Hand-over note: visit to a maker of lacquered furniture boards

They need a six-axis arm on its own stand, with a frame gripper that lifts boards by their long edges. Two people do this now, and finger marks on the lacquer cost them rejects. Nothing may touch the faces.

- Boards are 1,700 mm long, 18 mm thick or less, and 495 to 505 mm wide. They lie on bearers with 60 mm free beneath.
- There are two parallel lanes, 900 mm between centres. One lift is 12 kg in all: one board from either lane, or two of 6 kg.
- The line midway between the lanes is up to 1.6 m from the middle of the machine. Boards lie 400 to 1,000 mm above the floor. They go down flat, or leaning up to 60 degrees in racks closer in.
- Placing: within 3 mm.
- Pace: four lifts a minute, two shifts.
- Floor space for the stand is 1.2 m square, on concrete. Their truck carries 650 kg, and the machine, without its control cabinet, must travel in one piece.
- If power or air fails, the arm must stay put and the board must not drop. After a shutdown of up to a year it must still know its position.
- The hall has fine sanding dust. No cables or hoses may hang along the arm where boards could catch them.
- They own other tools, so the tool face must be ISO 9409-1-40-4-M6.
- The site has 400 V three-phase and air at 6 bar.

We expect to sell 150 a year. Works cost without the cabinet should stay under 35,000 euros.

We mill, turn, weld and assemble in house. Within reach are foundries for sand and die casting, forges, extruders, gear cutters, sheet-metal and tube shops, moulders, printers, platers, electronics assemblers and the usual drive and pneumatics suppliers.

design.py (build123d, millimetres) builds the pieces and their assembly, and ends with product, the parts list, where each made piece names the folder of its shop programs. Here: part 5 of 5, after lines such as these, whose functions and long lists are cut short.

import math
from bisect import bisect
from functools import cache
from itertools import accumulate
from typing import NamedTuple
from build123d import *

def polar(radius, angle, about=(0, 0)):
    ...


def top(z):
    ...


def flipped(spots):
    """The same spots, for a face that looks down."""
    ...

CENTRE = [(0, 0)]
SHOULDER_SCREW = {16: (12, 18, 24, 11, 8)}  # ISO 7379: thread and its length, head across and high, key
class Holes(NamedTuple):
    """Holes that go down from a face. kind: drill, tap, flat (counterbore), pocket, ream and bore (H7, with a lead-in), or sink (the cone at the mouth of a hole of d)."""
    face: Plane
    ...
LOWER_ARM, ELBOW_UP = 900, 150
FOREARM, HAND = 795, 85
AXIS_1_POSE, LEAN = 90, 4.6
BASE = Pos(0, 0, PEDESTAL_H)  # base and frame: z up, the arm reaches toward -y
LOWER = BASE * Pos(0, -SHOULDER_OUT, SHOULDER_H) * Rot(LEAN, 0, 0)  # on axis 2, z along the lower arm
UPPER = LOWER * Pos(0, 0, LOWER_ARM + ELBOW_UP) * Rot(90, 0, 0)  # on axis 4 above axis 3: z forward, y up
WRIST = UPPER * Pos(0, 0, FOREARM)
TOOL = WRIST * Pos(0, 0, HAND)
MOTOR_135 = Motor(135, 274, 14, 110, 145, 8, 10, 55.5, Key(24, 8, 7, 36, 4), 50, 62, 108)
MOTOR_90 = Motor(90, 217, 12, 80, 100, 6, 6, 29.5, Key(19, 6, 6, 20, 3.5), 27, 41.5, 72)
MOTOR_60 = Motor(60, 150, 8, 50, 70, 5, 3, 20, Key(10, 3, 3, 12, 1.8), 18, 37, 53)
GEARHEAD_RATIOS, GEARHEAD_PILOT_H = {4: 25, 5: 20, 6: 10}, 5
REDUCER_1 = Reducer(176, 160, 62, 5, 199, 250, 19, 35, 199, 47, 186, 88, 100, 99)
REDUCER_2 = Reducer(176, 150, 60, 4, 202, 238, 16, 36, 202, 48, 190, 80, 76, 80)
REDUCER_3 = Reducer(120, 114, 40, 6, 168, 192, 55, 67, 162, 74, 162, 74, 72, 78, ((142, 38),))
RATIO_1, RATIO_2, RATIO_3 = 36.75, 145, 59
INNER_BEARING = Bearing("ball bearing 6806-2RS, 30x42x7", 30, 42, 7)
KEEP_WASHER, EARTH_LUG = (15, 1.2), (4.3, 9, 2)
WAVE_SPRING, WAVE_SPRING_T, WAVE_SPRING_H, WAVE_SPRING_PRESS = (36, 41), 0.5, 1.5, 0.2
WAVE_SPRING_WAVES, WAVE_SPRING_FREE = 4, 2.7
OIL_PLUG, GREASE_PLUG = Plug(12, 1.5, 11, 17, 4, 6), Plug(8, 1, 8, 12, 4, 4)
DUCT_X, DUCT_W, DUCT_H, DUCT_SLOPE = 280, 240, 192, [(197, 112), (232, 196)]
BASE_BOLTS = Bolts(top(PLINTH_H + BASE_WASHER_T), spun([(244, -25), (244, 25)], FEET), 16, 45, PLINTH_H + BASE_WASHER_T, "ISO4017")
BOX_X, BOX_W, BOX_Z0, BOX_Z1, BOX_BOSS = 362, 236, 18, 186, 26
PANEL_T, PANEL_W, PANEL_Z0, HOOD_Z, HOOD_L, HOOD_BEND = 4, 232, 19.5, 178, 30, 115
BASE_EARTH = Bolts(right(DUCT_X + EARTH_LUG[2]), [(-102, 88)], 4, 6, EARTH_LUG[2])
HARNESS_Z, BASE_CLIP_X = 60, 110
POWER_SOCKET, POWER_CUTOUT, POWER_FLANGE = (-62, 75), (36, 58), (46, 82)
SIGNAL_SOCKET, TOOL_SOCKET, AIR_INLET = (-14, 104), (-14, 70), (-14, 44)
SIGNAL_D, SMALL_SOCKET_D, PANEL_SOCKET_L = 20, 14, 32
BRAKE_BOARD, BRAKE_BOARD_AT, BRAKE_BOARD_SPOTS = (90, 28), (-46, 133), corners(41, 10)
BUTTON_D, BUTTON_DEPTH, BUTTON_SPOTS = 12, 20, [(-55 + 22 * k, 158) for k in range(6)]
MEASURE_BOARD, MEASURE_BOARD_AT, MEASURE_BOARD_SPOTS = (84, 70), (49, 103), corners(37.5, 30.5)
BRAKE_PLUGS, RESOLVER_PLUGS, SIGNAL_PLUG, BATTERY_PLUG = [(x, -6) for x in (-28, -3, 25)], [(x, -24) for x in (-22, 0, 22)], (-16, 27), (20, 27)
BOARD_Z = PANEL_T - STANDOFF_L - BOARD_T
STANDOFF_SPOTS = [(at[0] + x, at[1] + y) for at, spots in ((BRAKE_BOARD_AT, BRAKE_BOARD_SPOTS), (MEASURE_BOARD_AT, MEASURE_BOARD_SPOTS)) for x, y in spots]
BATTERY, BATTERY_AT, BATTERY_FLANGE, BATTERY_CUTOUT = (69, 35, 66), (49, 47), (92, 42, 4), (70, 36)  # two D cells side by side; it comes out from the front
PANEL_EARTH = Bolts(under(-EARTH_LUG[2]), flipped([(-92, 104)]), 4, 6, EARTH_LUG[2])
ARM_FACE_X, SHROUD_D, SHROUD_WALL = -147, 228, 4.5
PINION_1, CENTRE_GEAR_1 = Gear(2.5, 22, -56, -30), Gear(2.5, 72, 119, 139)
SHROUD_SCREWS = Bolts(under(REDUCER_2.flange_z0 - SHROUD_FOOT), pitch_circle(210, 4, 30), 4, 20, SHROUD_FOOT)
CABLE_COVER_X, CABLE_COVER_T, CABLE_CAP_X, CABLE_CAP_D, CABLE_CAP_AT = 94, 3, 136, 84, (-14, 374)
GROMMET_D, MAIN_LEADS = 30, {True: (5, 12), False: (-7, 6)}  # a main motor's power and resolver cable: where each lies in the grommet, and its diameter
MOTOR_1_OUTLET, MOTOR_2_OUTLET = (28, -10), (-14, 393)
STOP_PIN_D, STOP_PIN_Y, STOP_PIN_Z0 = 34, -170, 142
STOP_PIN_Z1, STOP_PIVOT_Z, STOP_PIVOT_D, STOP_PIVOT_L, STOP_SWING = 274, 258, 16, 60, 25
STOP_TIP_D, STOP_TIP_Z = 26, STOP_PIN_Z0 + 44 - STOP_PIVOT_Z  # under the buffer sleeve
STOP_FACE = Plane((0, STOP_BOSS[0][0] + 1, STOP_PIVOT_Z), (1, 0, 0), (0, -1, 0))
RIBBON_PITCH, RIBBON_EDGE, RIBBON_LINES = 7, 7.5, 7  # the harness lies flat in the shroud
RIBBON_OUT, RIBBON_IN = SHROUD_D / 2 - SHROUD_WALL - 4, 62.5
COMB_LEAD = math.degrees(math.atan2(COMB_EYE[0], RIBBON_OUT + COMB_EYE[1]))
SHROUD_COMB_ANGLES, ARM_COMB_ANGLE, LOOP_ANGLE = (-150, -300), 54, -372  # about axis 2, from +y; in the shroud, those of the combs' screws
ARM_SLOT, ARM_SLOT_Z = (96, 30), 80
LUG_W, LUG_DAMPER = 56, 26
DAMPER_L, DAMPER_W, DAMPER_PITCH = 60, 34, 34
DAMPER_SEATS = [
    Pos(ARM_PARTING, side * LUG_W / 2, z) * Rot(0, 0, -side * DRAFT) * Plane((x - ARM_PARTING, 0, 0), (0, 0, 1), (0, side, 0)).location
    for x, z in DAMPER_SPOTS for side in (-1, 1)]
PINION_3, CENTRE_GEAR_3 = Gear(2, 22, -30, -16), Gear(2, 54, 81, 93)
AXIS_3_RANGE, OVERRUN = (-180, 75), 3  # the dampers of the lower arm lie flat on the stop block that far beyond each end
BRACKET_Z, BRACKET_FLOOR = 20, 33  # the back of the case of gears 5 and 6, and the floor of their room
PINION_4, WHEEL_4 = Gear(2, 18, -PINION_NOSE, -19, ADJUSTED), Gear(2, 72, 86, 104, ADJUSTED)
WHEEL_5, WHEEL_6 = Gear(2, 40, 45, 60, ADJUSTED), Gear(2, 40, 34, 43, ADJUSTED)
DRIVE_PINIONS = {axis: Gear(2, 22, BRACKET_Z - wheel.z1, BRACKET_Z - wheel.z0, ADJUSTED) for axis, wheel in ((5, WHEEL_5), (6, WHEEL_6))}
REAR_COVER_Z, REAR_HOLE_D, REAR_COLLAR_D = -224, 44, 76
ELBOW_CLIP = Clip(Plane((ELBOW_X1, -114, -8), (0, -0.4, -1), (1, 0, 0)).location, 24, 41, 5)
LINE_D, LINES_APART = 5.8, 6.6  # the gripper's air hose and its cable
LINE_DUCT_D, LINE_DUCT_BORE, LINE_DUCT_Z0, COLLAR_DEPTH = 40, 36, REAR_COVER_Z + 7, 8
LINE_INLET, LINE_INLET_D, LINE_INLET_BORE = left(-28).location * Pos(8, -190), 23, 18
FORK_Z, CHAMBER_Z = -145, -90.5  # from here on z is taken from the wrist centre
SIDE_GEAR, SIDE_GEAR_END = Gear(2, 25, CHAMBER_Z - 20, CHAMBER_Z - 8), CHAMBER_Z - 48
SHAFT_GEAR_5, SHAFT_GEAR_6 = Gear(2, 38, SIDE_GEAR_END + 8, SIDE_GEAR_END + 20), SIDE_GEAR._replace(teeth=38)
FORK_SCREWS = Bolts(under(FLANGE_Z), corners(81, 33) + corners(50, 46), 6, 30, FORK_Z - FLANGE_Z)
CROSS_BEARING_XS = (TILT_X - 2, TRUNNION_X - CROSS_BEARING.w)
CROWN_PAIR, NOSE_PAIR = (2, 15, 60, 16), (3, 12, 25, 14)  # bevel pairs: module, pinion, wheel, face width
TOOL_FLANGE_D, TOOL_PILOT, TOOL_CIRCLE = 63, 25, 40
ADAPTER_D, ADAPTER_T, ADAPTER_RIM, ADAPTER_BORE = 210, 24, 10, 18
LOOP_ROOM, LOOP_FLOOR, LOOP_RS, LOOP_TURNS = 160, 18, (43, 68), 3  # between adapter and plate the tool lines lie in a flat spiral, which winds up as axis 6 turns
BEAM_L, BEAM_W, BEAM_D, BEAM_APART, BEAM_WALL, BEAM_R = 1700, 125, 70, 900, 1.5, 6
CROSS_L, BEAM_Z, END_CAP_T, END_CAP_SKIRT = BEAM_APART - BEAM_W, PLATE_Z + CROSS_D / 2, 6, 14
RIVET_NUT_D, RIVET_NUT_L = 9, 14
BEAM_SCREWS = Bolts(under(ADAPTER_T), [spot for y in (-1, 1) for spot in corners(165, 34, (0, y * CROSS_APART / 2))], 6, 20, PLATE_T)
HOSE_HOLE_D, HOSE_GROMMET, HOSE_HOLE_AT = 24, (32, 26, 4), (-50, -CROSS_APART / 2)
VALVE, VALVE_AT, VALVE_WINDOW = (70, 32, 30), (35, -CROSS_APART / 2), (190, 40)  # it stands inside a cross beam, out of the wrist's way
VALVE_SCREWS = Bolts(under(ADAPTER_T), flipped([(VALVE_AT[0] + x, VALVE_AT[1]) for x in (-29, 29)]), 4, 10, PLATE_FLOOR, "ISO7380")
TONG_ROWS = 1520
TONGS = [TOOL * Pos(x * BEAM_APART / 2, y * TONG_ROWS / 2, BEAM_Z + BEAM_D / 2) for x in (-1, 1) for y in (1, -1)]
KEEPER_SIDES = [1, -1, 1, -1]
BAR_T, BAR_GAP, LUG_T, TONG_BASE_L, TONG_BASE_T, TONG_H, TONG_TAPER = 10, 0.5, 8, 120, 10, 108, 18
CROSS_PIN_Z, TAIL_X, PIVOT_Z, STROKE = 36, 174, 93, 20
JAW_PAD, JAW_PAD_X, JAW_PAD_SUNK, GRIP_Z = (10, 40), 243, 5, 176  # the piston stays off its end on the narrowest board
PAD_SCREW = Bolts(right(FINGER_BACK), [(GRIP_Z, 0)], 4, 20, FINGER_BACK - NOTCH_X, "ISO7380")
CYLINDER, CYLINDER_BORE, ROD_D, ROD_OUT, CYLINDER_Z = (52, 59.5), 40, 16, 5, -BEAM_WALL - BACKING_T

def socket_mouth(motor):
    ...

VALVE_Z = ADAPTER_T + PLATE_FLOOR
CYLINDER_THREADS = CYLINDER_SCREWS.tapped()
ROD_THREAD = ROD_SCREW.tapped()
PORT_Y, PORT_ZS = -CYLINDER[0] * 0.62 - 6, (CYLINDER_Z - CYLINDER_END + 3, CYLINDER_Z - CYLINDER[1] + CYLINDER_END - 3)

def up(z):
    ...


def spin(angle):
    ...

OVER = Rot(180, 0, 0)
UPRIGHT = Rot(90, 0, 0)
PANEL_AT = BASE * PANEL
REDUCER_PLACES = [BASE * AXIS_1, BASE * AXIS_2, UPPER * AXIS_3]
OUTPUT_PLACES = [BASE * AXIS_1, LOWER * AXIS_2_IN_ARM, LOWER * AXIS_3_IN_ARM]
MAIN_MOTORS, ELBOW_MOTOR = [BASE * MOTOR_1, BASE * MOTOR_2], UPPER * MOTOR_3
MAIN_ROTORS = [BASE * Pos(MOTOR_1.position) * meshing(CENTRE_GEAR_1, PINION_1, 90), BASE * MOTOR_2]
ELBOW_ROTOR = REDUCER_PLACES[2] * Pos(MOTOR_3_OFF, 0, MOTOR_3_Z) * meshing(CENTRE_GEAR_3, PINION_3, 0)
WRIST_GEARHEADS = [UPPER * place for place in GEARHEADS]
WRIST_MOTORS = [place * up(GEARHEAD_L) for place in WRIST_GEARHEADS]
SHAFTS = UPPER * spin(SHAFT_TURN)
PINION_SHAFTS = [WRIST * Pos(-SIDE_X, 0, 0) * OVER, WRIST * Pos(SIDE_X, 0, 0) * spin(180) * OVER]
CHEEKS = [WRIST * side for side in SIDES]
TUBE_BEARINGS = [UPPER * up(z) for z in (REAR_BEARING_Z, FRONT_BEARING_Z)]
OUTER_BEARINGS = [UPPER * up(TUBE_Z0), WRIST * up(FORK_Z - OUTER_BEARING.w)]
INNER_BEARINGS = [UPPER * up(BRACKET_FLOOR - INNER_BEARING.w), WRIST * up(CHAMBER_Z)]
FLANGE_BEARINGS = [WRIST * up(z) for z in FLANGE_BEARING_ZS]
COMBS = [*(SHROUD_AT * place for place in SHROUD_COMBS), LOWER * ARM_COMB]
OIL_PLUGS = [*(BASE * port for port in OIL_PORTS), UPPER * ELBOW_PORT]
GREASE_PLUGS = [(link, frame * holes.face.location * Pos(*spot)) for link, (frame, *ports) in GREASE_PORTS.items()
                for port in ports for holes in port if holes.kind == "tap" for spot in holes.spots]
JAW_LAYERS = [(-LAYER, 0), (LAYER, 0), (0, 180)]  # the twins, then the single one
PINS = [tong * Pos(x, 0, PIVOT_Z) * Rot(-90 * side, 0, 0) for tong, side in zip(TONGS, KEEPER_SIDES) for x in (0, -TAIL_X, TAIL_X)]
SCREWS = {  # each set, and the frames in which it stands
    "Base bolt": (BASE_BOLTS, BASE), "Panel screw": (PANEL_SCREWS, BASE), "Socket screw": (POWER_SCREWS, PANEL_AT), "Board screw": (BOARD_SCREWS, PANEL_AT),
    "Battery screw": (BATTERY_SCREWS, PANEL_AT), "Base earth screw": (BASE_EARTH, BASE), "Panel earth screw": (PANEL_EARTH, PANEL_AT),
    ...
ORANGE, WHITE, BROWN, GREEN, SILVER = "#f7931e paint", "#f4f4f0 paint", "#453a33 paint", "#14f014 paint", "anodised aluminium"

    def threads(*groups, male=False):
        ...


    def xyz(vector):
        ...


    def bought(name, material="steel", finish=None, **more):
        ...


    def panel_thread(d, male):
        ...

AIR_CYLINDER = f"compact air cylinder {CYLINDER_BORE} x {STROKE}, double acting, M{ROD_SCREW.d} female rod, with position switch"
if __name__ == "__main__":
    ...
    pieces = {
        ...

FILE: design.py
        "Power socket": bought("rectangular bulkhead connector for motors and brakes, 18 + 12 poles, 25 A 500 V", "aluminium", WHITE, grams=160),
        "Signal socket": bought("round panel connector M20, 12 poles, 2 A", "brass", "nickel", grams=45, threads=panel_thread(SIGNAL_D, True)),
        "Tool socket": bought("round panel connector M14, 8 poles, 2 A", "brass", "nickel", grams=22, threads=panel_thread(SMALL_SOCKET_D, True)),
        "Air inlet": bought("push-in bulkhead fitting for 6 mm hose, 10 bar", "brass", "nickel", grams=24, threads=panel_thread(SMALL_SOCKET_D, True)),
        "Large panel nut": bought("panel nut M20x1", "brass", "nickel", threads=panel_thread(SIGNAL_D, False)),
        "Small panel nut": bought("panel nut M14x1", "brass", "nickel", threads=panel_thread(SMALL_SOCKET_D, False)),
        "Brake button": bought("push button M12, momentary, IP67, 24 V 2 A, with sealing ring and leads", "stainless steel", grams=12, threads=panel_thread(BUTTON_D, True)),
        "Button nut": bought("panel nut M12x1", "brass", "nickel", threads=panel_thread(BUTTON_D, False)), "Gasket washer": {"bought": "ISO7089 M8"},
        "Battery": bought("backup battery pack 7.2 V, 17 Ah, two lithium D cells in a panel case with gasket, fuse and lead", "ABS", "black plastic", grams=260),
        "Stop pivot": bought(f"shoulder screw ISO 7379, {STOP_PIVOT_D}x{STOP_PIVOT_L}, M{SHOULDER_SCREW[STOP_PIVOT_D][0]}", threads=threads(Holes(top(0), CENTRE, *SHOULDER_SCREW[STOP_PIVOT_D][:2]), male=True)),
        **{name: bought(f"screw plug DIN 908, M{size.d}x{size.pitch}, with sealing ring", finish=ORANGE, threads=threads(size.tapped(top(0), CENTRE, size.length), male=True))
           for name, size in (("Oil plug", OIL_PLUG), ("Grease plug", GREASE_PLUG))},

        "Damper": bought(f"polyurethane buffer pad {DAMPER_L} x {DAMPER_W} x {LUG_DAMPER}, 90 Shore A, with steel inserts", "polyurethane rubber", "white plastic"),
        "Stop sleeve": bought(f"polyurethane buffer sleeve {STOP_PIN_D} x {STOP_TIP_D}, 90 Shore A", "polyurethane rubber", "#f7931e plastic"),
        "Jaw pad": bought(f"polyurethane gripper pad {JAW_PAD[1]} x {BAR_T} x {JAW_PAD[0]}, 90 Shore A, on a steel back with M{PAD_SCREW.d} thread", "polyurethane rubber", "white plastic", grams=12,
                          threads=threads(PAD_SCREW.tapped())),
        "Wave spring": bought(f"wave spring washer for a {INNER_BEARING.d} mm bearing, {WAVE_SPRING_WAVES} waves, {WAVE_SPRING_FREE} free, 100 N at {WAVE_SPRING_H}", "spring steel", "blackened steel", flexible=True),
        "Cable comb": bought(f"cable comb for {RIBBON_LINES} lines of 6 to 7 mm, with screw foot", "PA6", "black plastic"),
        "Grommet": bought(f"split sealing grommet IP65 for a {GROMMET_D} mm hole, for cables of {MAIN_LEADS[True][1]} and {MAIN_LEADS[False][1]} mm", "rubber", "#f7931e plastic"),
        "Line grommet": bought(f"split sealing grommet IP65 for an {LINE_INLET_BORE} mm hole, for two lines of 6 mm", "rubber", "black rubber"),
        "Duct grommet": bought(f"push-in grommet for a {REAR_HOLE_D} mm hole and a {LINE_DUCT_D} mm pipe", "rubber", "#f7931e plastic"),
        "Hose grommet": bought(f"push-in cable grommet for a {HOSE_GROMMET[0]} mm hole", "rubber", "black rubber"),
        "Earth lug": bought("ring terminal M4 with serrated washer", "brass", "nickel"),
        "Rivet nut": bought("blind rivet nut M6, flush head", threads=threads(Holes(top(RIVET_NUT_L), CENTRE, 6, RIVET_NUT_L))),
        "Valve": bought("block of two 5/2 solenoid valves 24 V 2 W, with pilot check valves, silencer and junction box", "aluminium", grams=240, threads=threads(VALVE_SCREWS.tapped())),
        "Cylinder barrel": bought(AIR_CYLINDER, "aluminium", grams=240, threads=threads(CYLINDER_THREADS)),
        "Piston": bought(AIR_CYLINDER, grams=110, threads=threads(ROD_THREAD)),
    }
    for name in ("Stop pivot", "Skirt screw", "Frame mark screw", "Elbow boss screw", "Case 3 screw"):
        pieces[name]["finish"] = ORANGE
    pieces["Base mark screw"]["finish"] = WHITE

    # ------------------------------------------------------------ bodies, joins and joints

    def copies(name, first=1, last=None):
        return [f"{name}-{k}" for k in range(first, (last or first) + 1)]

    def one(*names, copy=1):
        return [f"{name}-{copy}" for name in names]

    def screw_set(*names, frame=None):
        """The copies of these screws: all, or those of one frame."""
        out = []
        for name in names:
            bolts, *frames = SCREWS[name]
            count = len(bolts.spots)
            out += copies(name, 1, count * len(frames)) if frame is None else copies(name, count * (frame - 1) + 1, count * frame)
        return out

    def stator_side(prefix, k=1):
        return [*one(*(f"{prefix} {part}" for part in ("case", "stator", "brake", "resolver")), copy=k), *copies(f"{prefix} bearing", 2 * k - 1, 2 * k)]

    def case_side(axis):
        return [f"Reducer {axis} case-1", *copies(f"Reducer {axis} bearing", 1, 2)]

    def shaft_end(k):
        return one("Shaft end washer", "Shaft end screw", copy=k)

    def of_tong(name, k, *which, each=3):
        return [f"{name}-{each * (k - 1) + n}" for n in which]

    FOUR = range(1, len(TONGS) + 1)
    bodies = {
        "base": ["Base-1"],
        "frame": [
            *one("Frame", "Cable tube 1", "Stop pivot", "Calibration plug", "Cable cover", "Shroud", "Reducer 1 O-ring", "Reducer 2 O-ring"), *copies("Oil plug", 1, 3),
            *(copy for name in ("Grommet", "Main motor O-ring", "Cable comb", "Comb screw") for copy in copies(name, 1, 2)),
            *case_side(1), *case_side(2), *stator_side("Main motor", 1), *stator_side("Main motor", 2),
            *screw_set("Case 1 screw", "Case 2 screw", "Shroud screw", "Cable cover screw", "Main motor screw", "Skirt screw", "Frame mark screw")],
        "stop pin": one("Stop pin", "Stop sleeve"),
        "input 1": [*one("Reducer 1 input", "Centre gear 1", "Gear 1 seal"), *screw_set("Gear 1 screw")],
        "rotor 1": one("Main motor rotor", "Main pinion", "Main pinion washer", "Main pinion screw"),
        "rotor 2": [*one("Main motor rotor", "Main pinion", "Main pinion washer", "Main pinion screw", copy=2), "Reducer 2 input-1"],
        "lower arm": [
            *one("Lower arm", "Hub cap", "Reducer 2 output", "Reducer 3 output"), *one("Cable comb", "Comb screw", copy=3), *copies("Damper", 1, 4), *one("Output 3 dowel", "Output 3 diamond pin"),
            *screw_set("Output 2 screw", "Output 3 screw", "Hub cap screw", "Damper screw", "Arm mark screw")],
        "housing": [
            *one("Arm housing", "Cable tube 3", "Elbow stop", "Side cover", "Gear lid", "Small seal", "Motor bracket", "Rear cover", "Tube seal", "Inner bearing outer"),
            *one("Reducer 3 O-ring", "Elbow motor O-ring", "Elbow clip", "Guard tube", "Guard bush", "Wave spring", "Line duct", "Line grommet", "Duct grommet"), "Oil plug-4",
            *case_side(3), *stator_side("Elbow motor"), *(copy for k in (1, 2, 3) for copy in stator_side("Wrist motor", k)), *copies("Gearhead case", 1, 3), *one("Lid dowel", "Lid diamond pin", "Bracket dowel", "Bracket diamond pin"),
            *copies("Tube bearing outer", 1, 2), *copies("Mesh ring", 1, 3), *copies("Elbow stop dowel", 1, 2),
            *screw_set("Case 3 screw", "Elbow stop screw", "Elbow motor screw", "Side cover screw", "Lid screw", "Bracket screw", "Elbow boss screw", "Rear cover screw"),
            *screw_set("Gearhead 4 screw", "Gearhead 5 screw", "Gearhead 6 screw")],
        "input 3": [*one("Reducer 3 input", "Centre gear 3", "Gear 3 seal"), *screw_set("Gear 3 screw")],
        "rotor 3": one("Elbow motor rotor", "Elbow pinion", "Elbow pinion washer", "Elbow pinion screw"),
        **{f"rotor {k + 3}": [f"Wrist motor rotor-{k}"] for k in (1, 2, 3)},
        **{f"gearhead {k + 3}": [f"Gearhead shaft-{k}", f"{wheel}-1", *shaft_end(k)] for k, wheel in enumerate(("Pinion 4", "Drive pinion 5", "Drive pinion 6"), 1)},
        "forearm": [
            *one("Arm tube", "Seal ring", "Tube shim", "Wheel 4", "Wrist flange", "Fork"), "Inner bearing outer-2", *copies("Pinion bearing outer", 1, 4), *copies("Keep washer", 1, 4),
            *(copy for name in ("Tube bearing inner", "Outer bearing outer", "Tilt bearing outer", "Tilt seal", "Fork cover") for copy in copies(name, 1, 2)), *one("Fork dowel", "Fork diamond pin"),
            *screw_set("Wheel 4 screw", "Wrist flange screw", "Fork screw", "Keep screw", "Fork cover screw")],
        "outer shaft": [*one("Outer shaft", "Seal sleeve", "Drive wheel 5", "Shaft gear 5"), *copies("Outer circlip", 1, 2), *copies("Outer bearing inner", 1, 2)],
        "inner shaft": [*one("Inner shaft", "Drive wheel 6", "Shaft gear 6"), *copies("Inner key", 1, 2), *copies("Inner bearing inner", 1, 2)],
        **{f"pinion {k + 4}": [f"Bevel pinion {k + 4}-1", *one("Side gear", "Side key", "Pinion shim", "Pinion spacer", copy=k), *shaft_end(k + 3), *copies("Pinion bearing inner", 2 * k - 1, 2 * k)] for k in (1, 2)},
        "tilt body": [
            *one("Tilt body", "Crown wheel 5", "Nose cap", "Nose seal", "Tail seal"), *screw_set("Trunnion screw", "Crown screw", "Nose cap screw"),
            *(copy for name in ("Trunnion", "Tilt shim", "Crown dowel", "Tilt bearing inner", "Cross bearing outer", "Flange bearing outer") for copy in copies(name, 1, 2))],
        "cross shaft": [*one("Nose pinion", "Cross shim", "Cross spacer", "Crown shim", "Crown wheel 6"), *shaft_end(6), *copies("Cross bearing inner", 1, 2)],
        "gripper": [
            *one("Flange shaft", "Nose wheel", "Nose shim", "Flange shim", "Flange circlip", "Hose liner", "Adapter", "Tool dowel", "Centre plate", "Plate dowel", "Plate diamond pin", "Hose grommet", "Valve"),
            *copies("Rivet nut", 1, len(BEAM_SCREWS.spots)),
            *(copy for name in ("Flange bearing inner", "Long beam", "Cross beam") for copy in copies(name, 1, 2)),
            *(copy for k in FOUR for copy in (*one("End cap", "Cylinder barrel", "Backing plate", "Tong bracket", copy=k), *of_tong("Tong pin", k, 1), *of_tong("E-clip", k, 1))),
            *screw_set("Tool screw", "Plate screw", "Beam screw", "Valve screw", "Cylinder screw")],
    }
    for k, (host, _) in enumerate(GREASE_PLUGS, 1):
        bodies[host] += copies("Grease plug", k)
    for k, side in zip(FOUR, KEEPER_SIDES):
        bodies[f"rod {k}"] = one("Piston", "Crosshead", "Rod screw", "Cross pin", copy=k)
        for n, letter in enumerate("abc", 1):
            bodies |= {f"jaw {k}{letter}": [*of_tong("Jaw", k, n), *of_tong("Jaw pad", k, n), *of_tong("Pad screw", k, n)], f"link {k}{letter}": of_tong("Link", k, n)}
        bodies[f"jaw {k}{'ab'[side > 0]}"] += one("Keeper", "Keeper screw", copy=k)
        bodies[f"link {k}c"] += [*of_tong("Tong pin", k, 2), *of_tong("E-clip", k, 2), *of_tong("Pin sleeve", k, 1)]
        bodies[f"jaw {k}c"] += [*of_tong("Tong pin", k, 3), *of_tong("E-clip", k, 3), *of_tong("Pin sleeve", k, 2, 3)]

    def joined(how, host, *guests):
        return [[guest, host, how] for guest in guests]

    # The gear rooms of axes 1 and 3 hold oil and the others grease, each between two plugs or more, and their joint faces, like the rims of the motor covers and of the line duct, take flange sealant;
    # oil, grease and sealant aren't drawn
    joins = [
        *joined("weld", "Column-1", "Foot plate-1", "Top plate-1", *copies("Gusset", 1, 4), *copies("Brace", 1, 4)),
        *joined("weld", "Foot plate-1", *copies("Gusset", 1, 4)), *joined("weld", "Top plate-1", *copies("Brace", 1, 4)),
        *(join for beam in copies("Long beam", 1, 2) for join in joined("weld", beam, *copies("Cross beam", 1, 2))),
        *joined("press", "Top plate-1", "Guide pin-1", "Diamond pin-1"), *joined("press", "Stop pin-1", "Stop sleeve-1"), *joined("press", "Connector panel-1", *copies("Standoff", 1, len(STANDOFF_SPOTS))),
        *joined("press", "Frame-1", "Cable tube 1-1", "Grommet-1"), *joined("press", "Lower arm-1", "Output 3 dowel-1", "Output 3 diamond pin-1"), *joined("press", "Cable cover-1", "Grommet-2"),
        *joined("press", "Centre gear 1-1", "Gear 1 seal-1"), *joined("press", "Centre gear 3-1", "Gear 3 seal-1"),
        *joined("press", "Arm housing-1", "Cable tube 3-1", "Tube seal-1", "Lid dowel-1", "Lid diamond pin-1", *copies("Tube bearing outer", 1, 2), *copies("Elbow stop dowel", 1, 2)),
        *joined("press", "Gear lid-1", "Small seal-1", "Bracket dowel-1", "Bracket diamond pin-1"), *joined("press", "Motor bracket-1", "Guard bush-1"), *joined("press", "Guard bush-1", "Guard tube-1"),
        *joined("press", "Line duct-1", "Line grommet-1", "Duct grommet-1"), *joined("press", "Rear cover-1", "Duct grommet-1"),
        *joined("press", "Arm tube-1", "Seal ring-1", "Outer bearing outer-1", "Tube bearing inner-2"),
        *joined("press", "Outer shaft-1", "Seal sleeve-1", *copies("Outer bearing inner", 1, 2)),
        *joined("press", "Inner shaft-1", *copies("Inner bearing inner", 1, 2), *copies("Inner key", 1, 2)),
        *joined("press", "Fork-1", "Fork dowel-1", "Fork diamond pin-1", *copies("Pinion bearing outer", 1, 4), *copies("Tilt bearing outer", 1, 2), *copies("Tilt seal", 1, 2)),
        *joined("press", "Bevel pinion 5-1", *copies("Pinion bearing inner", 1, 2)), *joined("press", "Bevel pinion 6-1", *copies("Pinion bearing inner", 3, 4)),
        *joined("press", "Trunnion-1", "Tilt bearing inner-1", *copies("Cross bearing outer", 1, 2)), *joined("press", "Trunnion-2", "Tilt bearing inner-2"),
        *joined("press", "Nose pinion-1", *copies("Cross bearing inner", 1, 2)), *joined("press", "Tilt body-1", "Tail seal-1", *copies("Crown dowel", 1, 2)),
        *joined("press", "Nose cap-1", "Nose seal-1", *copies("Flange bearing outer", 1, 2)), *joined("press", "Nose wheel-1", "Flange bearing inner-1"),
        *joined("press", "Flange shaft-1", "Tool dowel-1", "Hose liner-1", "Flange bearing inner-2"),
        *joined("press", "Centre plate-1", "Hose grommet-1", "Plate dowel-1", "Plate diamond pin-1"),
        *joined("crimp", "Cross beam-1", *copies("Rivet nut", 1, 4)), *joined("crimp", "Cross beam-2", *copies("Rivet nut", 5, 8)),
        *joined("press", "Long beam-1", *copies("End cap", 1, 2)), *joined("press", "Long beam-2", *copies("End cap", 3, 4)),
        *([f"Cross pin-{k}", f"Crosshead-{k}", "press"] for k in FOUR),
    ]

    def point(frame, *at):
        return xyz((frame * Pos(*at)).position)

    def way(frame, *along):
        return [round(value, 6) for value in (frame * Pos(Vector(*along).normalized())).position - frame.position]

    def hinge(name, on, moves, frame, **more):
        """About the z of that frame."""
        return {"name": name, "type": "hinge", "on": on, "moves": moves, "at": xyz(frame.position), "axis": way(frame, 0, 0, 1), **more}

    def spinning(name, on, frame):
        return hinge(name, on, name, frame)

    joints = [
        hinge("axis 1", "base", "frame", REDUCER_PLACES[0] * up(REDUCER_1.length / 2), range=[-180 - AXIS_1_POSE, 180 - AXIS_1_POSE]),
        hinge("axis 2", "frame", "lower arm", REDUCER_PLACES[1] * up(REDUCER_2.length / 2), range=[-95 - LEAN, 155 - LEAN]),
        hinge("axis 3", "lower arm", "housing", REDUCER_PLACES[2] * up(REDUCER_3.length / 2), range=list(AXIS_3_RANGE)),
        hinge("axis 4", "housing", "forearm", TUBE_BEARINGS[1], range=[-400, 400]),
        hinge("axis 5", "forearm", "tilt body", CHEEKS[0], range=[-120, 120]),  # the arm's own range; this gripper meets the arm tube at 95, so with it on, the controller keeps within 90
        hinge("axis 6", "tilt body", "gripper", FLANGE_BEARINGS[1], range=[-400, 400]),
        hinge("stop pin", "frame", "stop pin", BASE * STOP_FACE.location * up(STOP_FACE.origin.Y - STOP_PIN_Y), range=[-STOP_SWING, STOP_SWING], holds_by="load"),  # it hangs by its weight until the base's lug moves it
        spinning("input 1", "frame", REDUCER_PLACES[0] * up(REDUCER_1.length)), spinning("rotor 1", "frame", MAIN_ROTORS[0]), spinning("rotor 2", "frame", MAIN_ROTORS[1]),
        spinning("input 3", "housing", REDUCER_PLACES[2] * up(REDUCER_3.length)), spinning("rotor 3", "housing", ELBOW_ROTOR),
        *(spinning(f"{part} {axis}", "housing", place * OVER) for part, places in (("gearhead", WRIST_GEARHEADS), ("rotor", WRIST_MOTORS)) for axis, place in zip((4, 5, 6), places)),
        spinning("outer shaft", "forearm", OUTER_BEARINGS[0]), spinning("inner shaft", "forearm", INNER_BEARINGS[1]),
        *(spinning(f"pinion {axis}", "forearm", place * OVER * up(CHAMBER_Z)) for axis, place in zip((5, 6), PINION_SHAFTS)),
        spinning("cross shaft", "tilt body", CHEEKS[0] * up(CROSS_BEARING_XS[1])),
    ]
    loops = []
    for k, tong in zip(FOUR, TONGS):
        joints.append({"name": f"tong {k}", "type": "slide", "on": "gripper", "moves": f"rod {k}", "at": xyz(tong.position), "axis": way(tong, 0, 0, 1), "range": [0, STROKE]})
        for letter, (y, angle) in zip("abc", JAW_LAYERS):
            joints += [spinning(f"jaw {k}{letter}", "gripper", tong * Pos(0, y, PIVOT_Z) * UPRIGHT), spinning(f"link {k}{letter}", f"rod {k}", tong * spin(angle) * Pos(0, y, CROSS_PIN_Z) * UPRIGHT)]
        loops += [{"between": [f"link {k}{link}", f"jaw {k}{jaw}"], "at": point(tong, x, 0, PIVOT_Z), "axis": way(tong, 0, 1, 0)}
                  for link, jaw, x in (("a", "c", TAIL_X), ("b", "c", TAIL_X), ("c", "a", -TAIL_X), ("c", "b", -TAIL_X))]

    def couple(follows, drive, follower, driver, ratio=None, **more):
        return {"follows": follows, "drive": drive, "between": [follower, driver], **({"ratio": ratio} if ratio else {}), **more}

    CROWN_RATIO, NOSE_RATIO, SIDE_RATIO = CROWN_PAIR[2] / CROWN_PAIR[1], NOSE_PAIR[2] / NOSE_PAIR[1], SIDE_GEAR.teeth / SHAFT_GEAR_5.teeth
    # A couple has one drive, so each wrist train is listed for its own axis alone; motors 5 and 6 also turn with axis 4, and motor 6 with axis 5
    couples = [
        couple("input 1", "axis 1", "Reducer 1 input-1", "Reducer 1 case-1", -RATIO_1, unit=True),
        couple("rotor 1", "input 1", "Main pinion-1", "Centre gear 1-1", -CENTRE_GEAR_1.teeth / PINION_1.teeth),
        couple("rotor 2", "axis 2", "Reducer 2 input-1", "Reducer 2 output-1", RATIO_2, unit=True),
        couple("input 3", "axis 3", "Reducer 3 input-1", "Reducer 3 case-1", -RATIO_3, unit=True),
        couple("rotor 3", "input 3", "Elbow pinion-1", "Centre gear 3-1", -CENTRE_GEAR_3.teeth / PINION_3.teeth),
        couple("gearhead 4", "axis 4", "Pinion 4-1", "Wheel 4-1", -WHEEL_4.teeth / PINION_4.teeth),
        couple("pinion 5", "axis 5", "Bevel pinion 5-1", "Crown wheel 5-1", -CROWN_RATIO),
        couple("outer shaft", "pinion 5", "Shaft gear 5-1", "Side gear-1", -SIDE_RATIO),
        couple("gearhead 5", "outer shaft", "Drive pinion 5-1", "Drive wheel 5-1", -WHEEL_5.teeth / DRIVE_PINIONS[5].teeth),
        couple("cross shaft", "axis 6", "Nose pinion-1", "Nose wheel-1", -NOSE_RATIO),
        couple("pinion 6", "cross shaft", "Bevel pinion 6-1", "Crown wheel 6-1", CROWN_RATIO),
        couple("inner shaft", "pinion 6", "Shaft gear 6-1", "Side gear-2", -SIDE_RATIO),
        couple("gearhead 6", "inner shaft", "Drive pinion 6-1", "Drive wheel 6-1", -WHEEL_6.teeth / DRIVE_PINIONS[6].teeth),
        *(couple(f"rotor {k + 3}", f"gearhead {k + 3}", f"Wrist motor rotor-{k}", f"Gearhead shaft-{k}", GEARHEAD_RATIOS[k + 3], unit=True) for k in (1, 2, 3)),
    ]

    def servo(axis, prefix, k, rated, peak, speed, **more):
        return {"joint": f"axis {axis}", "by": one(f"{prefix} stator", f"{prefix} rotor", copy=k), "rated": rated, "peak": peak, "speed": speed, "brake": True, **more}

    # Axes 1 to 3 are rated by their reducers, 4 and 5 by their motors through 100 and 96 to 1, less the losses, and 6 (100 to 1) by its nose set; the peaks cover what the brakes put through the gears
    # Gripper and board have 17 to 23 times the inertia of a wrist motor at its axis
    # The speeds are the bare arm's: with the gripper on, the controller holds the wrist to 90 degrees a second, and the brakes stop it within 15 degrees
    # The load is 12 kg in all: one board, or one of 6 kg in each pair of tongs; each pair has its own valve
    # Held still, gripper and load ask 1595 N m of axis 2, 535 of axis 3, 110 each of axes 4 and 5, and 54 of axis 6; a tong pulls shut and pushes open at 6 bar
    drives = [
        servo(1, "Main motor", 1, 980, 2450, 175), servo(2, "Main motor", 2, 1600, 3600, 175), servo(3, "Elbow motor", 1, 600, 1500, 175),
        servo(4, "Wrist motor", 1, 130, 230, 360), servo(5, "Wrist motor", 2, 140, 230, 360, **{"with": "axis 4"}),
        servo(6, "Wrist motor", 3, 80, 135, 360, **{"with": "axis 5"}),  # and with axis 4
        *({"joint": f"tong {k}", "by": one("Cylinder barrel", "Piston", copy=k), "rated": 630, "peak": 750, "speed": 150} for k in FOUR),
    ]

    # ------------------------------------------------------------ order of assembly

    def put(names, start=None, travel=None, then=None):
        """start: the side from which they come; then: a further side and way, if they come round a corner."""
        moves = {"path": [[length * value for value in side] for side, length in ((start, travel), then)]} if then else {"from": start, "travel": travel} if start else {}
        return {"put": names if isinstance(names, list) else [names], **moves}

    def drive_in(name, frame=None):
        bolts, *frames = SCREWS[name]
        return put(screw_set(name, frame=frame), way(frames[(frame or 1) - 1] * bolts.seat.location, 0, 0, 1), bolts.length + 2)

    def group(name, start, travel, *steps, then=None):
        return [{"group": name, "steps": list(steps)}, put(f"@{name}", start, travel, then)]

    def rings(name, k):
        return one(f"{name} bearing inner", f"{name} bearing outer", copy=k)

    def reducer(axis):
        return [*case_side(axis), *one(f"Reducer {axis} output", f"Reducer {axis} input")]

    def motor(prefix, k=1):
        return [*stator_side(prefix, k), f"{prefix} rotor-{k}"]

    def gearmotor(k):
        return [*motor("Wrist motor", k), *one("Gearhead case", "Gearhead shaft", copy=k)]

    def end_fixing(k, start):
        return put(f"Shaft end washer-{k}", start, 5), drive_in("Shaft end screw", k)

    def wrist_motor(k, pinion):
        steps = put(gearmotor(k)), put(f"{pinion}-1", FRONT, 35), *end_fixing(k, FRONT)
        return put(f"Mesh ring-{k}", REAR, 10), *group(f"motor {k + 3}", REAR, 260, *steps), drive_in(f"Gearhead {k + 3} screw")

    def plugs(name, places):
        return [put(f"{name}-{k}", way(place, 0, 0, 1), 15) for k, place in enumerate(places, 1)]

    def comb(k):
        return put(f"Cable comb-{k}", way(COMBS[k - 1], 0, 0, 1), 60), drive_in("Comb screw", k)

    def main_motor(k, start):
        return group(f"motor {k}", start, 70, put(motor("Main motor", k)), put(f"Main motor O-ring-{k}", way(MAIN_ROTORS[k - 1], 0, 0, -1), 60), put(f"Main pinion-{k}", way(MAIN_ROTORS[k - 1], 0, 0, -1), 50),
                     put(f"Main pinion washer-{k}", way(MAIN_ROTORS[k - 1], 0, 0, -1), 5), drive_in("Main pinion screw", k)) + [drive_in("Main motor screw", k)]

    def pinion_shaft(k):
        return group(f"pinion shaft {k + 4}", REAR, 110, put(f"Bevel pinion {k + 4}-1"), put(f"Pinion shim-{k}", REAR, 75), put(rings("Pinion", 2 * k - 1), REAR, 75),
                     put(f"Pinion spacer-{k}", REAR, 65), put(rings("Pinion", 2 * k), REAR, 65), put(f"Side key-{k}", way(PINION_SHAFTS[k - 1], 1, 0, 0), 6))

    def trunnion_with_bearing(k, outside, inside):
        """The bearing is pressed on at the bench, by its inner ring; a sleeve on its outer ring then presses it into the cheek."""
        return group(f"trunnion {k}", outside, 60, put(f"Trunnion-{k}"), put(f"Tilt shim-{k}", inside, 25), put(rings("Tilt", k), inside, 25))

    def tong_steps(k):
        side = KEEPER_SIDES[k - 1]
        head, tail = way(TOOL, 0, side, 0), way(TOOL, 0, -side, 0)
        pins, clips = of_tong("Tong pin", k, 1, 2, 3), of_tong("E-clip", k, 1, 2, 3)
        return [
            *group(f"cylinder {k}", head, 130, put(one("Cylinder barrel", "Piston", copy=k)), put(f"Backing plate-{k}", FRONT, 10)),
            put(f"Tong bracket-{k}", FRONT, 20), drive_in("Cylinder screw", k),
            put(f"Crosshead-{k}", FRONT, 15, (head, 60)), drive_in("Rod screw", k), put(of_tong("Link", k, 1, 2, 3), FRONT, 90), put(f"Cross pin-{k}", head, 55),
            put(of_tong("Jaw", k, 1, 2, 3), FRONT, 90), put(of_tong("Jaw pad", k, 1, 2), LEFT, 10), put(of_tong("Jaw pad", k, 3), RIGHT, 10),
            *(drive_in("Pad screw", 3 * (k - 1) + n) for n in (1, 2, 3)), put(f"Keeper-{k}", head, 10), drive_in("Keeper screw", k),
            put(of_tong("Pin sleeve", k, 2), head, 10), put(pins, head, 65), put(of_tong("Pin sleeve", k, 1, 3), tail, 15), put(clips, way(PINS[3 * k - 1], 0, -1, 0), 20)]

    ABOVE, BELOW, RIGHT, LEFT, AHEAD = [0, 0, 1], [0, 0, -1], [1, 0, 0], [-1, 0, 0], [0, -1, 0]
    FRONT, REAR, KEY_SIDE = way(UPPER, 0, 0, 1), way(UPPER, 0, 0, -1), way(SHAFTS, 1, 0, 0)
    order = [
        put(copies("Floor pad", 1, 4)), put(copies("Levelling stud", 1, 8), ABOVE, 25), put(copies("Levelling nut", 1, 8), ABOVE, 50),
        *group("pedestal", ABOVE, 40, put("Foot plate-1"), put("Column-1", ABOVE, 20), put(copies("Gusset", 1, 4), ABOVE, 530), put(copies("Brace", 1, 4), ABOVE, 90),
               put("Top plate-1", ABOVE, 20), put(one("Guide pin", "Diamond pin"), ABOVE, 20)),
        put(copies("Levelling nut", 9, 16), ABOVE, 25),
        *group(
            "turret", ABOVE, 20, put("Frame-1"), put("Cable tube 1-1", BELOW, 135),
            *group("stop", BELOW, 60, put("Stop pin-1"), put("Stop sleeve-1", BELOW, 50)), put("Stop pivot-1", AHEAD, 85),
            *group("reducer 1", BELOW, 145, put(reducer(1)), put("Centre gear 1-1", ABOVE, 10), drive_in("Gear 1 screw"), put("Gear 1 seal-1", ABOVE, 40), put("Reducer 1 O-ring-1", ABOVE, 110)),
            drive_in("Case 1 screw"), drive_in("Skirt screw"), put("Base-1", BELOW, 70), drive_in("Output 1 screw"), put("Base clip-1", BELOW, 15)),
        put(copies("Base washer", 1, len(BASE_BOLTS.spots)), ABOVE, 10), drive_in("Base bolt"),
        put("Calibration plug-1", ABOVE, 15), drive_in("Frame mark screw"), drive_in("Base mark screw"), put("Grommet-1", ABOVE, 12),
        *main_motor(1, ABOVE),
        *group("reducer 2", LEFT, 110, put(reducer(2)), put("Reducer 2 O-ring-1", RIGHT, 55)), drive_in("Case 2 screw"), put("Shroud-1", LEFT, 60), drive_in("Shroud screw"), *comb(1), *comb(2), *main_motor(2, RIGHT),
        *group("arm", LEFT, 70, put("Lower arm-1"), put(one("Output 3 dowel", "Output 3 diamond pin"), RIGHT, 20), *comb(3), drive_in("Arm mark screw")),
        drive_in("Output 2 screw"), put("Hub cap-1", LEFT, 15), drive_in("Hub cap screw"),
        *(step for k, seat in enumerate(DAMPER_SEATS, 1) for step in (put(f"Damper-{k}", way(LOWER * seat, 0, 0, 1), 15), drive_in("Damper screw", k))),
        *group(
            "upper arm", RIGHT, 80, put("Arm housing-1"), put("Cable tube 3-1", LEFT, 60),
            *group("reducer 3", LEFT, 100, put(reducer(3)), put("Centre gear 3-1", RIGHT, 10), drive_in("Gear 3 screw"), put("Gear 3 seal-1", RIGHT, 20), put("Reducer 3 O-ring-1", RIGHT, 45)),
            drive_in("Case 3 screw"), put(copies("Elbow stop dowel", 1, 2), LEFT, 15), put("Elbow stop-1", LEFT, 60), drive_in("Elbow stop screw"),
            put("Elbow clip-1", RIGHT, 10), drive_in("Elbow boss screw"),
            *group("motor 3", RIGHT, 240, put(motor("Elbow motor")), put("Elbow motor O-ring-1", LEFT, 45), put("Elbow pinion-1", LEFT, 35), put("Elbow pinion washer-1", LEFT, 5), drive_in("Elbow pinion screw")),
            drive_in("Elbow motor screw"),
            put(rings("Tube", 2), FRONT, 30), put("Tube seal-1", FRONT, 12),
            *group("arm tube", FRONT, 150, put("Arm tube-1"), put("Seal ring-1", REAR, 150), put(rings("Outer", 1), REAR, 10)),
            put(rings("Tube", 1), REAR, 60), put("Tube shim-1", REAR, 45), put("Wheel 4-1", REAR, 45), drive_in("Wheel 4 screw"),
            put("Outer shaft-1", FRONT, 600), put("Wrist flange-1", FRONT, 60), drive_in("Wrist flange screw"),
            put(rings("Outer", 2), FRONT, 45), put("Shaft gear 5-1", FRONT, 40), put("Outer circlip-2", FRONT, 10),
            put("Seal sleeve-1", REAR, 85), put(one("Lid dowel", "Lid diamond pin"), REAR, 12),
            *group("gear lid", REAR, 80, put("Gear lid-1"), put("Small seal-1", FRONT, 10), put(one("Bracket dowel", "Bracket diamond pin"), REAR, 12)),
            drive_in("Lid screw"), put("Drive wheel 5-1", REAR, 35), put("Outer circlip-1", REAR, 20),
            put("Inner shaft-1", FRONT, 700), put("Inner key-1", KEY_SIDE, 3, (REAR, 40)), put("Inner key-2", KEY_SIDE, 5), put("Shaft gear 6-1", FRONT, 30), put("Drive wheel 6-1", REAR, 40),
            put(rings("Inner", 1), REAR, 10), put(rings("Inner", 2), FRONT, 10),
            *group("motor bracket", REAR, 80, put("Motor bracket-1"), put("Wave spring-1", FRONT, 45)), drive_in("Bracket screw"),
            *wrist_motor(2, "Drive pinion 5"), *wrist_motor(3, "Drive pinion 6"), *wrist_motor(1, "Pinion 4"),
            *group(
                "wrist", FRONT, 70, put("Fork-1"), *pinion_shaft(1), *pinion_shaft(2), put(copies("Keep washer", 1, 4), REAR, 60), drive_in("Keep screw"),
                put(copies("Side gear", 1, 2), REAR, 60), *end_fixing(4, REAR), *end_fixing(5, REAR),
                put("Tilt seal-1", RIGHT, 55), put("Tilt seal-2", LEFT, 55),
                *group(
                    "tilt body", FRONT, 120, put("Tilt body-1"), put("Tail seal-1", FRONT, 60),
                    *group("flange shaft", FRONT, 65, put("Flange shaft-1"), put("Hose liner-1", REAR, 30),
                           *group("nose cap", REAR, 75, put("Nose cap-1"), put(rings("Flange", 2), FRONT, 25), put("Nose seal-1", FRONT, 10)),
                           *group("nose wheel", REAR, 50, put("Nose wheel-1"), put("Nose shim-1", FRONT, 20), put(rings("Flange", 1), FRONT, 20)), put("Flange shim-1", REAR, 15), put("Flange circlip-1", REAR, 15)),
                    drive_in("Nose cap screw")),
                *trunnion_with_bearing(2, LEFT, RIGHT), put("Crown wheel 5-1", LEFT, 35), put(copies("Crown dowel", 1, 2), LEFT, 65), drive_in("Crown screw"),
                *group("cross shaft", RIGHT, 75, put("Nose pinion-1"), put("Cross shim-1", RIGHT, 55), put(rings("Cross", 1), RIGHT, 55), put("Cross spacer-1", RIGHT, 40),
                       *trunnion_with_bearing(1, RIGHT, LEFT), put(rings("Cross", 2), RIGHT, 30)),
                drive_in("Trunnion screw"), put("Crown shim-1", RIGHT, 20), put("Crown wheel 6-1", RIGHT, 30), *end_fixing(6, RIGHT),
                put("Fork cover-1", RIGHT, 12), drive_in("Fork cover screw", 1), put("Fork cover-2", LEFT, 12), drive_in("Fork cover screw", 2), put(one("Fork dowel", "Fork diamond pin"), REAR, 12)),
            *(put(copy, REAR, 32, (RIGHT if x > 0 else LEFT, 160)) for copy, (x, _) in zip(screw_set("Fork screw"), FORK_SCREWS.spots)),
            *group("guard tube", REAR, 930, put("Guard tube-1"), put("Guard bush-1", REAR, 15)),
            *group("line duct", REAR, 240, put("Line duct-1"), put("Line grommet-1", LEFT, 10))),
        drive_in("Output 3 screw"), *plugs("Oil plug", OIL_PLUGS), *plugs("Grease plug", [place for _, place in GREASE_PLUGS]),
        put("Earth lug-1", RIGHT, 5), drive_in("Base earth screw"),
        put("Box gasket-1", RIGHT, 20), put(copies("Gasket washer", 1, 4), RIGHT, 5), put("Connector box-1", RIGHT, 20), put("Box gasket-2", RIGHT, 20), put(copies("Gasket washer", 5, 8), RIGHT, 5),
        *group(
            "panel", RIGHT, 40, put("Connector panel-1"), put(copies("Standoff", 1, len(STANDOFF_SPOTS)), RIGHT, 16), put(one("Power socket", "Signal socket", "Tool socket", "Air inlet"), RIGHT, 22),
            drive_in("Socket screw"), put(["Large panel nut-1", *copies("Small panel nut", 1, 2)], LEFT, 15), put(one("Brake board", "Measurement board"), LEFT, 15), drive_in("Board screw"),
            put(copies("Brake button", 1, 6), RIGHT, 22), put(copies("Button nut", 1, 6), LEFT, 20), put("Earth lug-2", LEFT, 5), drive_in("Panel earth screw")),
        drive_in("Panel screw"), put("Battery-1", RIGHT, 70), drive_in("Battery screw"),
        *group("cable cover", RIGHT, 220, put("Cable cover-1"), put("Grommet-2", RIGHT, 12)), drive_in("Cable cover screw"),
        *group("rear cover", REAR, 290, put("Rear cover-1"), put("Duct grommet-1", FRONT, 10)), drive_in("Rear cover screw"), put("Side cover-1", RIGHT, 230), drive_in("Side cover screw"),
        put("Tool dowel-1", FRONT, 10), put("Adapter-1", FRONT, 10), drive_in("Tool screw"),
        *group(
            "gripper", FRONT, 60, put("Long beam-1"), put(copies("Cross beam", 1, 2), RIGHT, 20), put("Long beam-2", RIGHT, 20), put(copies("Rivet nut", 1, len(BEAM_SCREWS.spots)), REAR, 18),
            *(step for k in FOUR for step in tong_steps(k)), put(["End cap-1", "End cap-3"], way(TOOL, 0, 1, 0), 18), put(["End cap-2", "End cap-4"], way(TOOL, 0, -1, 0), 18),
            *group("centre plate", REAR, 55, put("Centre plate-1"), put("Valve-1", FRONT, 10), drive_in("Valve screw"), put("Hose grommet-1", REAR, 10), put(one("Plate dowel", "Plate diamond pin"), REAR, 12)),
            drive_in("Beam screw")),
        drive_in("Plate screw"),
    ]

    # ------------------------------------------------------------ harness

    LINKS = {"base": BASE, "frame": BASE, "lower arm": LOWER, "housing": UPPER, "forearm": UPPER, "tilt body": WRIST, "gripper": TOOL}

    def on(link, at, along, frame=None):
        frame = LINKS[link] if frame is None else frame
        return [link, point(frame, *at), way(frame, *along)]

    def strand(route, radius, angle):
        """One of the cables that lie side by side along a route."""
        last = Vector(route[0][2])
        side, out = Vector(0, 1, 0).rotate(Axis((0, 0, 0), last), angle), []
        for link, at, along in route:
            heading = Vector(along)
            side, last = side - (last + heading) * (side.dot(heading) / (1 + last.dot(heading))), heading
            out.append([link, xyz(Vector(at) + side * radius), along])
        return out

    def cable(d, *route, finish="black rubber"):
        return {"d": d, "finish": finish, "through": list(route)}

    def behind_panel(x, y, z=PANEL_T - 18, toward=-1):
        return on("base", (x, y, z), (0, 0, toward), PANEL_AT)

    def plugged(link, motor, frame, power):
        x, _, z = socket_mouth(motor)
        return on(link, (x, motor.side * (-0.07 if power else 0.08), z), (0, 0, 1), frame)

    def ribbon(line):
        """It runs round the shroud, turns in, and comes back along the hub. That loop rolls by three eighths of the travel of axis 2, and no line changes its length."""
        def spot(link, radius, angle, heading, frame=REDUCER_PLACES[1]):
            return on(link, (*polar(radius, angle), SHROUD_SCREWS.seat.origin.Z - RIBBON_EDGE - RIBBON_PITCH * line - 2 * (link != "frame")), (*polar(1, angle + heading), 0), frame)

        middle = (RIBBON_OUT + RIBBON_IN) / 2
        return [
            *(spot("frame", RIBBON_OUT, angle, -90) for angle in range(round(SHROUD_COMB_ANGLES[0] - COMB_LEAD), LOOP_ANGLE, -30)), spot("frame", RIBBON_OUT, LOOP_ANGLE, -90),
            spot("frame", middle, LOOP_ANGLE - math.degrees(RIBBON_OUT / middle - 1), 180), spot("lower arm", RIBBON_IN, LOOP_ANGLE, 90),
            *(spot("lower arm", RIBBON_IN, angle, 90, OUTPUT_PLACES[1]) for angle in (ARM_COMB_ANGLE - 35, ARM_COMB_ANGLE)),
            on("lower arm", (ARM_FACE_X - 5, RIBBON_PITCH * (line - 5), ARM_SLOT_Z - 4), (-1, -0.2, 0.2))]

    TO_TOWER = [*(on("base", (x, 0, HARNESS_Z), LEFT) for x in (200, BASE_CLIP_X, 56)), on("base", (0, 0, 116), ABOVE), on("frame", (0, 0, 286), ABOVE)]
    TO_SHROUD = [
        *TO_TOWER, on("frame", (-34, -12, 326), (-1, -0.3, 0.1)), on("frame", (-74, -26, 329), (-1, -0.5, 0.1)), on("frame", (-103, -60, 339), (-0.3, -1, 0.27)),
        on("frame", (-107, -94, 348), (-0.05, -1, 0.25)), on("frame", (-110, -150, 351), (-0.1, -1, 0))]
    TO_ELBOW = [
        on("lower arm", (-186, -20, 122), (-0.2, 0, 1)), on("lower arm", (-190, 0, 320), ABOVE), on("lower arm", (-190, 0, LOWER_ARM - 38), ABOVE),
        on("lower arm", (-152, 0, LOWER_ARM), RIGHT), on("housing", (-38, -ELBOW_UP, 0), RIGHT), on("housing", (0, 0, ELBOW_CLIP.high), (0, 1, 0), UPPER * ELBOW_CLIP.place)]
    TO_REAR_COVER = [*TO_ELBOW, on("housing", (4, -54, -48), (0, 1, -0.35))]
    TO_MOTOR_3 = on("housing", (52, -78, -52), (1, 0, -0.6))
    TO_WRIST_MOTORS = [on("housing", (42, -12, -66), (0.6, 0.6, -0.55)), on("housing", (-31, -17, -96), (-0.35, 0.55, -0.75)), on("housing", (30, -12, -96), (0.15, 0.6, -0.8))]
    STRAND, SOCKET_REAR = 7.3, PANEL_T - 14

    def shifted(station, x, y, z):
        return [station[0], xyz(Vector(station[1]) + (x, y, z)), station[2]]

    def trunk(line, route):
        """Six lines lie round the seventh, except in the shroud."""
        radius, angle = STRAND * (line < 6), 60 * line
        return [*strand(TO_SHROUD, radius, angle), *ribbon(line), *strand(route, radius, angle)]

    def plug(board_at, spot):
        return board_at[0] + spot[0], board_at[1] + spot[1]

    def to_main_motor(k, power):
        shift, d = MAIN_LEADS[power]
        lead = [[on("frame", (*MOTOR_1_OUTLET, 405), ABOVE), on("frame", (*MOTOR_1_OUTLET, 450), ABOVE)],
                [on("frame", (CABLE_COVER_X - 10, *MOTOR_2_OUTLET), RIGHT), on("frame", (CABLE_CAP_X + 6, *MOTOR_2_OUTLET), RIGHT)]][k]
        start = behind_panel(POWER_SOCKET[0] + 10 * k - 5, POWER_SOCKET[1] + 20) if power else behind_panel(*plug(MEASURE_BOARD_AT, RESOLVER_PLUGS[k]), BOARD_Z - 6)
        route = *strand(TO_TOWER, 17, ((-65, -25), (-115, -155))[k][not power]), *(shifted(station, 0, shift, 0) for station in lead)
        return cable(d, start, *route, plugged("frame", MOTOR_135, MAIN_MOTORS[k], power), finish="#f7931e plastic")

    def coil(link, radius, angle, height, turns):
        """Points along a spiral about z, anticlockwise from that angle; radius and height are functions of the share of its length."""
        def spot(share):
            return Vector(*polar(radius(share), angle + 360 * turns * share), height(share))

        count = round(6 * turns)
        return [on(link, spot(k / count), spot((k + 0.01) / count) - spot((k - 0.01) / count)) for k in range(count + 1)]

    def to_tool(spot, line, side, finish):
        """Each line has 0.4 m in a coil for axis 4 and 1.1 m in a spiral for axis 6, so that their full ranges twist it by no more than 180 degrees a metre."""
        (hole_x, hole_y), (inlet_x, inlet_y, inlet_z), (inner, outer) = HOSE_HOLE_AT, LINE_INLET.position, LOOP_RS
        x, bend, turns = side * 3, 21 + side * LINES_APART / 2, 3.5 + side / 4
        low, high = inlet_z - side * LINES_APART / 2, LOOP_FLOOR + LINES_APART * (1 - side / 2)
        in_duct = coil("housing", lambda share: min(14.5, 9 + 60 * share, 3 + 40 * (1 - share)), -90, lambda share: low + 4 + (BRACKET_Z - 12 - low) * share, turns)
        in_adapter = coil("gripper", lambda share: inner + (outer - inner) * share, 40, lambda share: high, LOOP_TURNS + 1 / 3)
        return cable(
            LINE_D, behind_panel(*spot, SOCKET_REAR), *trunk(line, TO_REAR_COVER), on("housing", (-30 - x, -32 - x, -100), (-0.5, 0.3, -1)), on("housing", (inlet_x - 3 - bend, inlet_y, inlet_z + 21), (0, 0, -1)),
            on("housing", (inlet_x - 3, inlet_y, low), (1, 0, 0)), on("housing", (inlet_x + 10, inlet_y, low), (1, 0, 0)), *in_duct, on("housing", (x, 0, BRACKET_Z + 15), (0, 0, 1)),
            on("forearm", (x, 0, FOREARM - 60), (0, 0, 1)), on("tilt body", (x, 0, 12), (0, 0, 1)), on("gripper", (x, 0, 3), (0, 0, 1)),
            on("gripper", (21, 0, high), (1, 0, 0)), on("gripper", (36, 10, high), (1, 2.2, 0)), *in_adapter,
            on("gripper", (-outer, -12, high - 10), (0, -1, -0.6)), on("gripper", (-outer, -56, high - 22), (0, -1, 0)), on("gripper", (hole_x - 6 + x, -130, ADAPTER_T - 12), (0.2, -1, 0)),
            on("gripper", (hole_x + x, hole_y + 24, ADAPTER_T - 12), (0, -1, 0)), on("gripper", (hole_x + x, hole_y + x, VALVE_Z + 3), (0.3, -0.2, 1)),
            on("gripper", (VALVE_AT[0] - VALVE[0] / 2, hole_y + x, VALVE_Z + VALVE[2] - 6), (1, 0, 0)), finish=finish)

    def to_button(k):
        (x, y), (plug_x, plug_y) = BUTTON_SPOTS[k], plug(BRAKE_BOARD_AT, BRAKE_PLUGS[2])
        plug_x += 1.5 * k - 4
        return cable(2.5, behind_panel(x, y, PANEL_T - BUTTON_DEPTH), on("base", ((x + plug_x) / 2, (y + plug_y) / 2, -32), (plug_x - x, plug_y - y, 0), PANEL_AT), behind_panel(plug_x, plug_y, BOARD_Z - 6, 1))

    def to_tong(side, row, k):
        """The two hoses of a cylinder, and the lead of its switch."""
        y, z, end = HOSE_HOLE_AT[1] + 2.2 * row, BEAM_Z + 4.4 - 4.4 * k, [*PORT_ZS, CYLINDER_Z - CYLINDER[1] / 2][k]
        return cable(
            (4, 4, 3)[k], on("gripper", (VALVE_AT[0] + side * VALVE[0] / 2, VALVE_AT[1] + 10 * row, VALVE_Z + VALVE[2] - 3 - 5 * k), (side, 0, 0)), on("gripper", (side * 160, y, z), (side, 0, 0)),
            on("gripper", (side * (CROSS_L / 2 + 6), y, z), (side, 0, 0)), on("gripper", (side * BEAM_APART / 2, y + 60 * row, z), (0, row, 0)),
            on("gripper", (side * BEAM_APART / 2, row * (TONG_ROWS / 2 + PORT_Y + 6 * (k == 2)), BEAM_Z + BEAM_D / 2 + end), (0, row, 0)), finish=("blue plastic", "blue plastic", "black rubber")[k])

    def earth(y, *route):
        return cable(3.8, behind_panel(POWER_SOCKET[0] - 10, POWER_SOCKET[1] + y), *(on("base", at, along, PANEL_AT) for at, along in route), finish="#9acd32 plastic")

    (BASE_LUG_X, BASE_LUG_Y), (PANEL_LUG_X, PANEL_LUG_Y) = BASE_EARTH.spots[0], flipped(PANEL_EARTH.spots)[0]
    # Rails, all from the controller's cabinet, which also holds the six drives and the two-channel stop circuit that cuts them and drops the brakes:
    #   motor power, 400 V three-phase, at the power socket: motors 1 and 2 (25 A peak, 2.5 mm2), motor 3 (11 A, 1 mm2), motors 4 to 6 (4.5 A, 0.5 mm2); each has its own cable with an earth core
    #   earth, 2.5 mm2, from the power socket to a screw of its own on the base and on the panel
    #   brakes, 24 V 4 A, through both contactors of the stop circuit to the brake board, which feeds the six brake pairs in the motor cables; with either contactor open, or a lead at 0 V, the brakes drop
    #   hand release, 24 V 4 A, which stays on at a stop, power socket to the brake board and its six buttons; each lifts one brake while it is held
    #   measurement, 24 V 0.3 A and the serial link, signal socket to the measurement board; it excites the resolvers with 4 V and 160 mA rms, and reads them (one cable each for 1 and 2, one for 3 to 6 that parts at the elbow)
    #   backup, 7.2 V 1 mA (17 Ah: two years with the cabinet off), battery to the measurement board, which then excites and reads the resolvers in bursts, and goes on counting their turns
    #   tool, 24 V 0.5 A, tool socket to the two valves and the four cylinder switches; air at 6 bar from the inlet to the valves
    cables = [
        *(to_main_motor(k, power) for k in (0, 1) for power in (True, False)),
        cable(7, behind_panel(POWER_SOCKET[0] - 8, POWER_SOCKET[1] + 4), *trunk(0, TO_ELBOW), TO_MOTOR_3, plugged("housing", MOTOR_90, ELBOW_MOTOR, True)),
        *(cable(6.5, behind_panel(POWER_SOCKET[0] - 8 + 8 * k, POWER_SOCKET[1] - 6), *trunk(k + 1, TO_REAR_COVER), TO_WRIST_MOTORS[k], plugged("housing", MOTOR_60, WRIST_MOTORS[k], True)) for k in range(3)),
        cable(7, behind_panel(*plug(MEASURE_BOARD_AT, RESOLVER_PLUGS[2]), BOARD_Z - 6), *trunk(6, TO_ELBOW)),
        cable(4, TO_ELBOW[-1], shifted(TO_MOTOR_3, 0, 0, 6), plugged("housing", MOTOR_90, ELBOW_MOTOR, False)),
        *(cable(4, *TO_REAR_COVER[-2:], shifted(TO_WRIST_MOTORS[k], 0, 0, -6), plugged("housing", MOTOR_60, WRIST_MOTORS[k], False)) for k in range(3)),
        to_tool(TOOL_SOCKET, 4, -1, "black rubber"), to_tool(AIR_INLET, 5, 1, "blue plastic"), *(to_button(k) for k in range(len(BUTTON_SPOTS))),
        earth(-22, ((-76, 80, -62), (-0.2, 0.4, -1)), ((BASE_LUG_X + EARTH_LUG[1] / 2, BASE_LUG_Y, DUCT_X - BOX_X + 2), LEFT)),
        earth(-15, ((-82, 62, -28), (-1, 0.2, 0)), ((PANEL_LUG_X, 76, -12), (0, 1, 1)), ((PANEL_LUG_X, PANEL_LUG_Y - EARTH_LUG[1] / 2, -2), (0, 1, 0))),
        *(to_tong(side, row, k) for side in (-1, 1) for row in (-1, 1) for k in range(3)),
        *(cable(5, behind_panel(*start), on("base", ((start[0] + end[0]) / 2, (start[1] + end[1]) / 2, -52), (end[0] - start[0], end[1] - start[1], 0), PANEL_AT), behind_panel(*end, BOARD_Z - 6, 1))
          for start, end in (
              ((POWER_SOCKET[0] - 8, POWER_SOCKET[1] + 12), plug(BRAKE_BOARD_AT, BRAKE_PLUGS[0])), ((POWER_SOCKET[0] + 8, POWER_SOCKET[1] + 12), plug(BRAKE_BOARD_AT, BRAKE_PLUGS[1])),
              ((*SIGNAL_SOCKET, SOCKET_REAR), plug(MEASURE_BOARD_AT, SIGNAL_PLUG)))),
        cable(3, behind_panel(BATTERY_AT[0] + BATTERY_PLUG[0], BATTERY_AT[1], PANEL_T - BATTERY[2]), on("base", (BATTERY_AT[0] + BATTERY_PLUG[0], 80, -76), (0, 1, 0), PANEL_AT),
              behind_panel(*plug(MEASURE_BOARD_AT, BATTERY_PLUG), BOARD_Z - 6, 1)),
    ]

    def pose(seconds, *angles, tongs=None):
        move = {f"axis {k}": angle for k, angle in enumerate(angles, 1)}
        return {"move": move | ({} if tongs is None else {f"tong {k}": tongs for k in FOUR}), "seconds": seconds}

    PLUMB = 90 - LEAN  # the sum of axes 2, 3 and 5 at which the frame lies level
    product = {
        "name": "Six-axis arm on a pedestal, with an H-frame sheet gripper",
        "yearly": 150,
        "pieces": pieces, "bodies": bodies, "joins": joins, "joints": joints, "loops": loops, "couples": couples, "drives": drives, "cables": cables, "order": order,
        "followers": [{"joint": "stop pin", "between": ["Stop sleeve-1", "Base-1"], "pushed": True}],
        "tools": [{"on": "Long beam-2", "at": point(TOOL, BEAM_APART / 2, 0, BEAM_Z + BEAM_D / 2 + PIVOT_Z + GRIP_Z), "payload_kg": 12}],
        "stands": False, "mounted": copies("Floor pad", 1, 4),  # each by two M16 floor anchors, which are not drawn
        "show": [
            pose(1.4, 0, 0, 0, 0, 0, 90, tongs=STROKE), pose(1.2, 0, 40, 10, 0, PLUMB - 50, 90), pose(0.4, 0, 40, 10, 0, PLUMB - 50, 90, tongs=0),
            pose(0.9, 0, 5, -5, 0, PLUMB, 90), pose(1.5, -140, 20, 0, 40, 30, 50), pose(1.5, 0, 0, 0, 0, 0, 0)],
        "spec": {
            "grams": 284000 + 205000 + 25000,
            "volts": 24,  # for boards, brakes and valve; the motors hang on the drives in the cabinet
            "work": [{"drive": "tong 1", "by": "fluid", "out": "jaw 1c", "travel": 8.4, "newtons": 36000, "rated": 630}],  # 205 N on each edge of the board
            "mates": [["Flange shaft-1", f"PCD {TOOL_CIRCLE}"]]},
    }
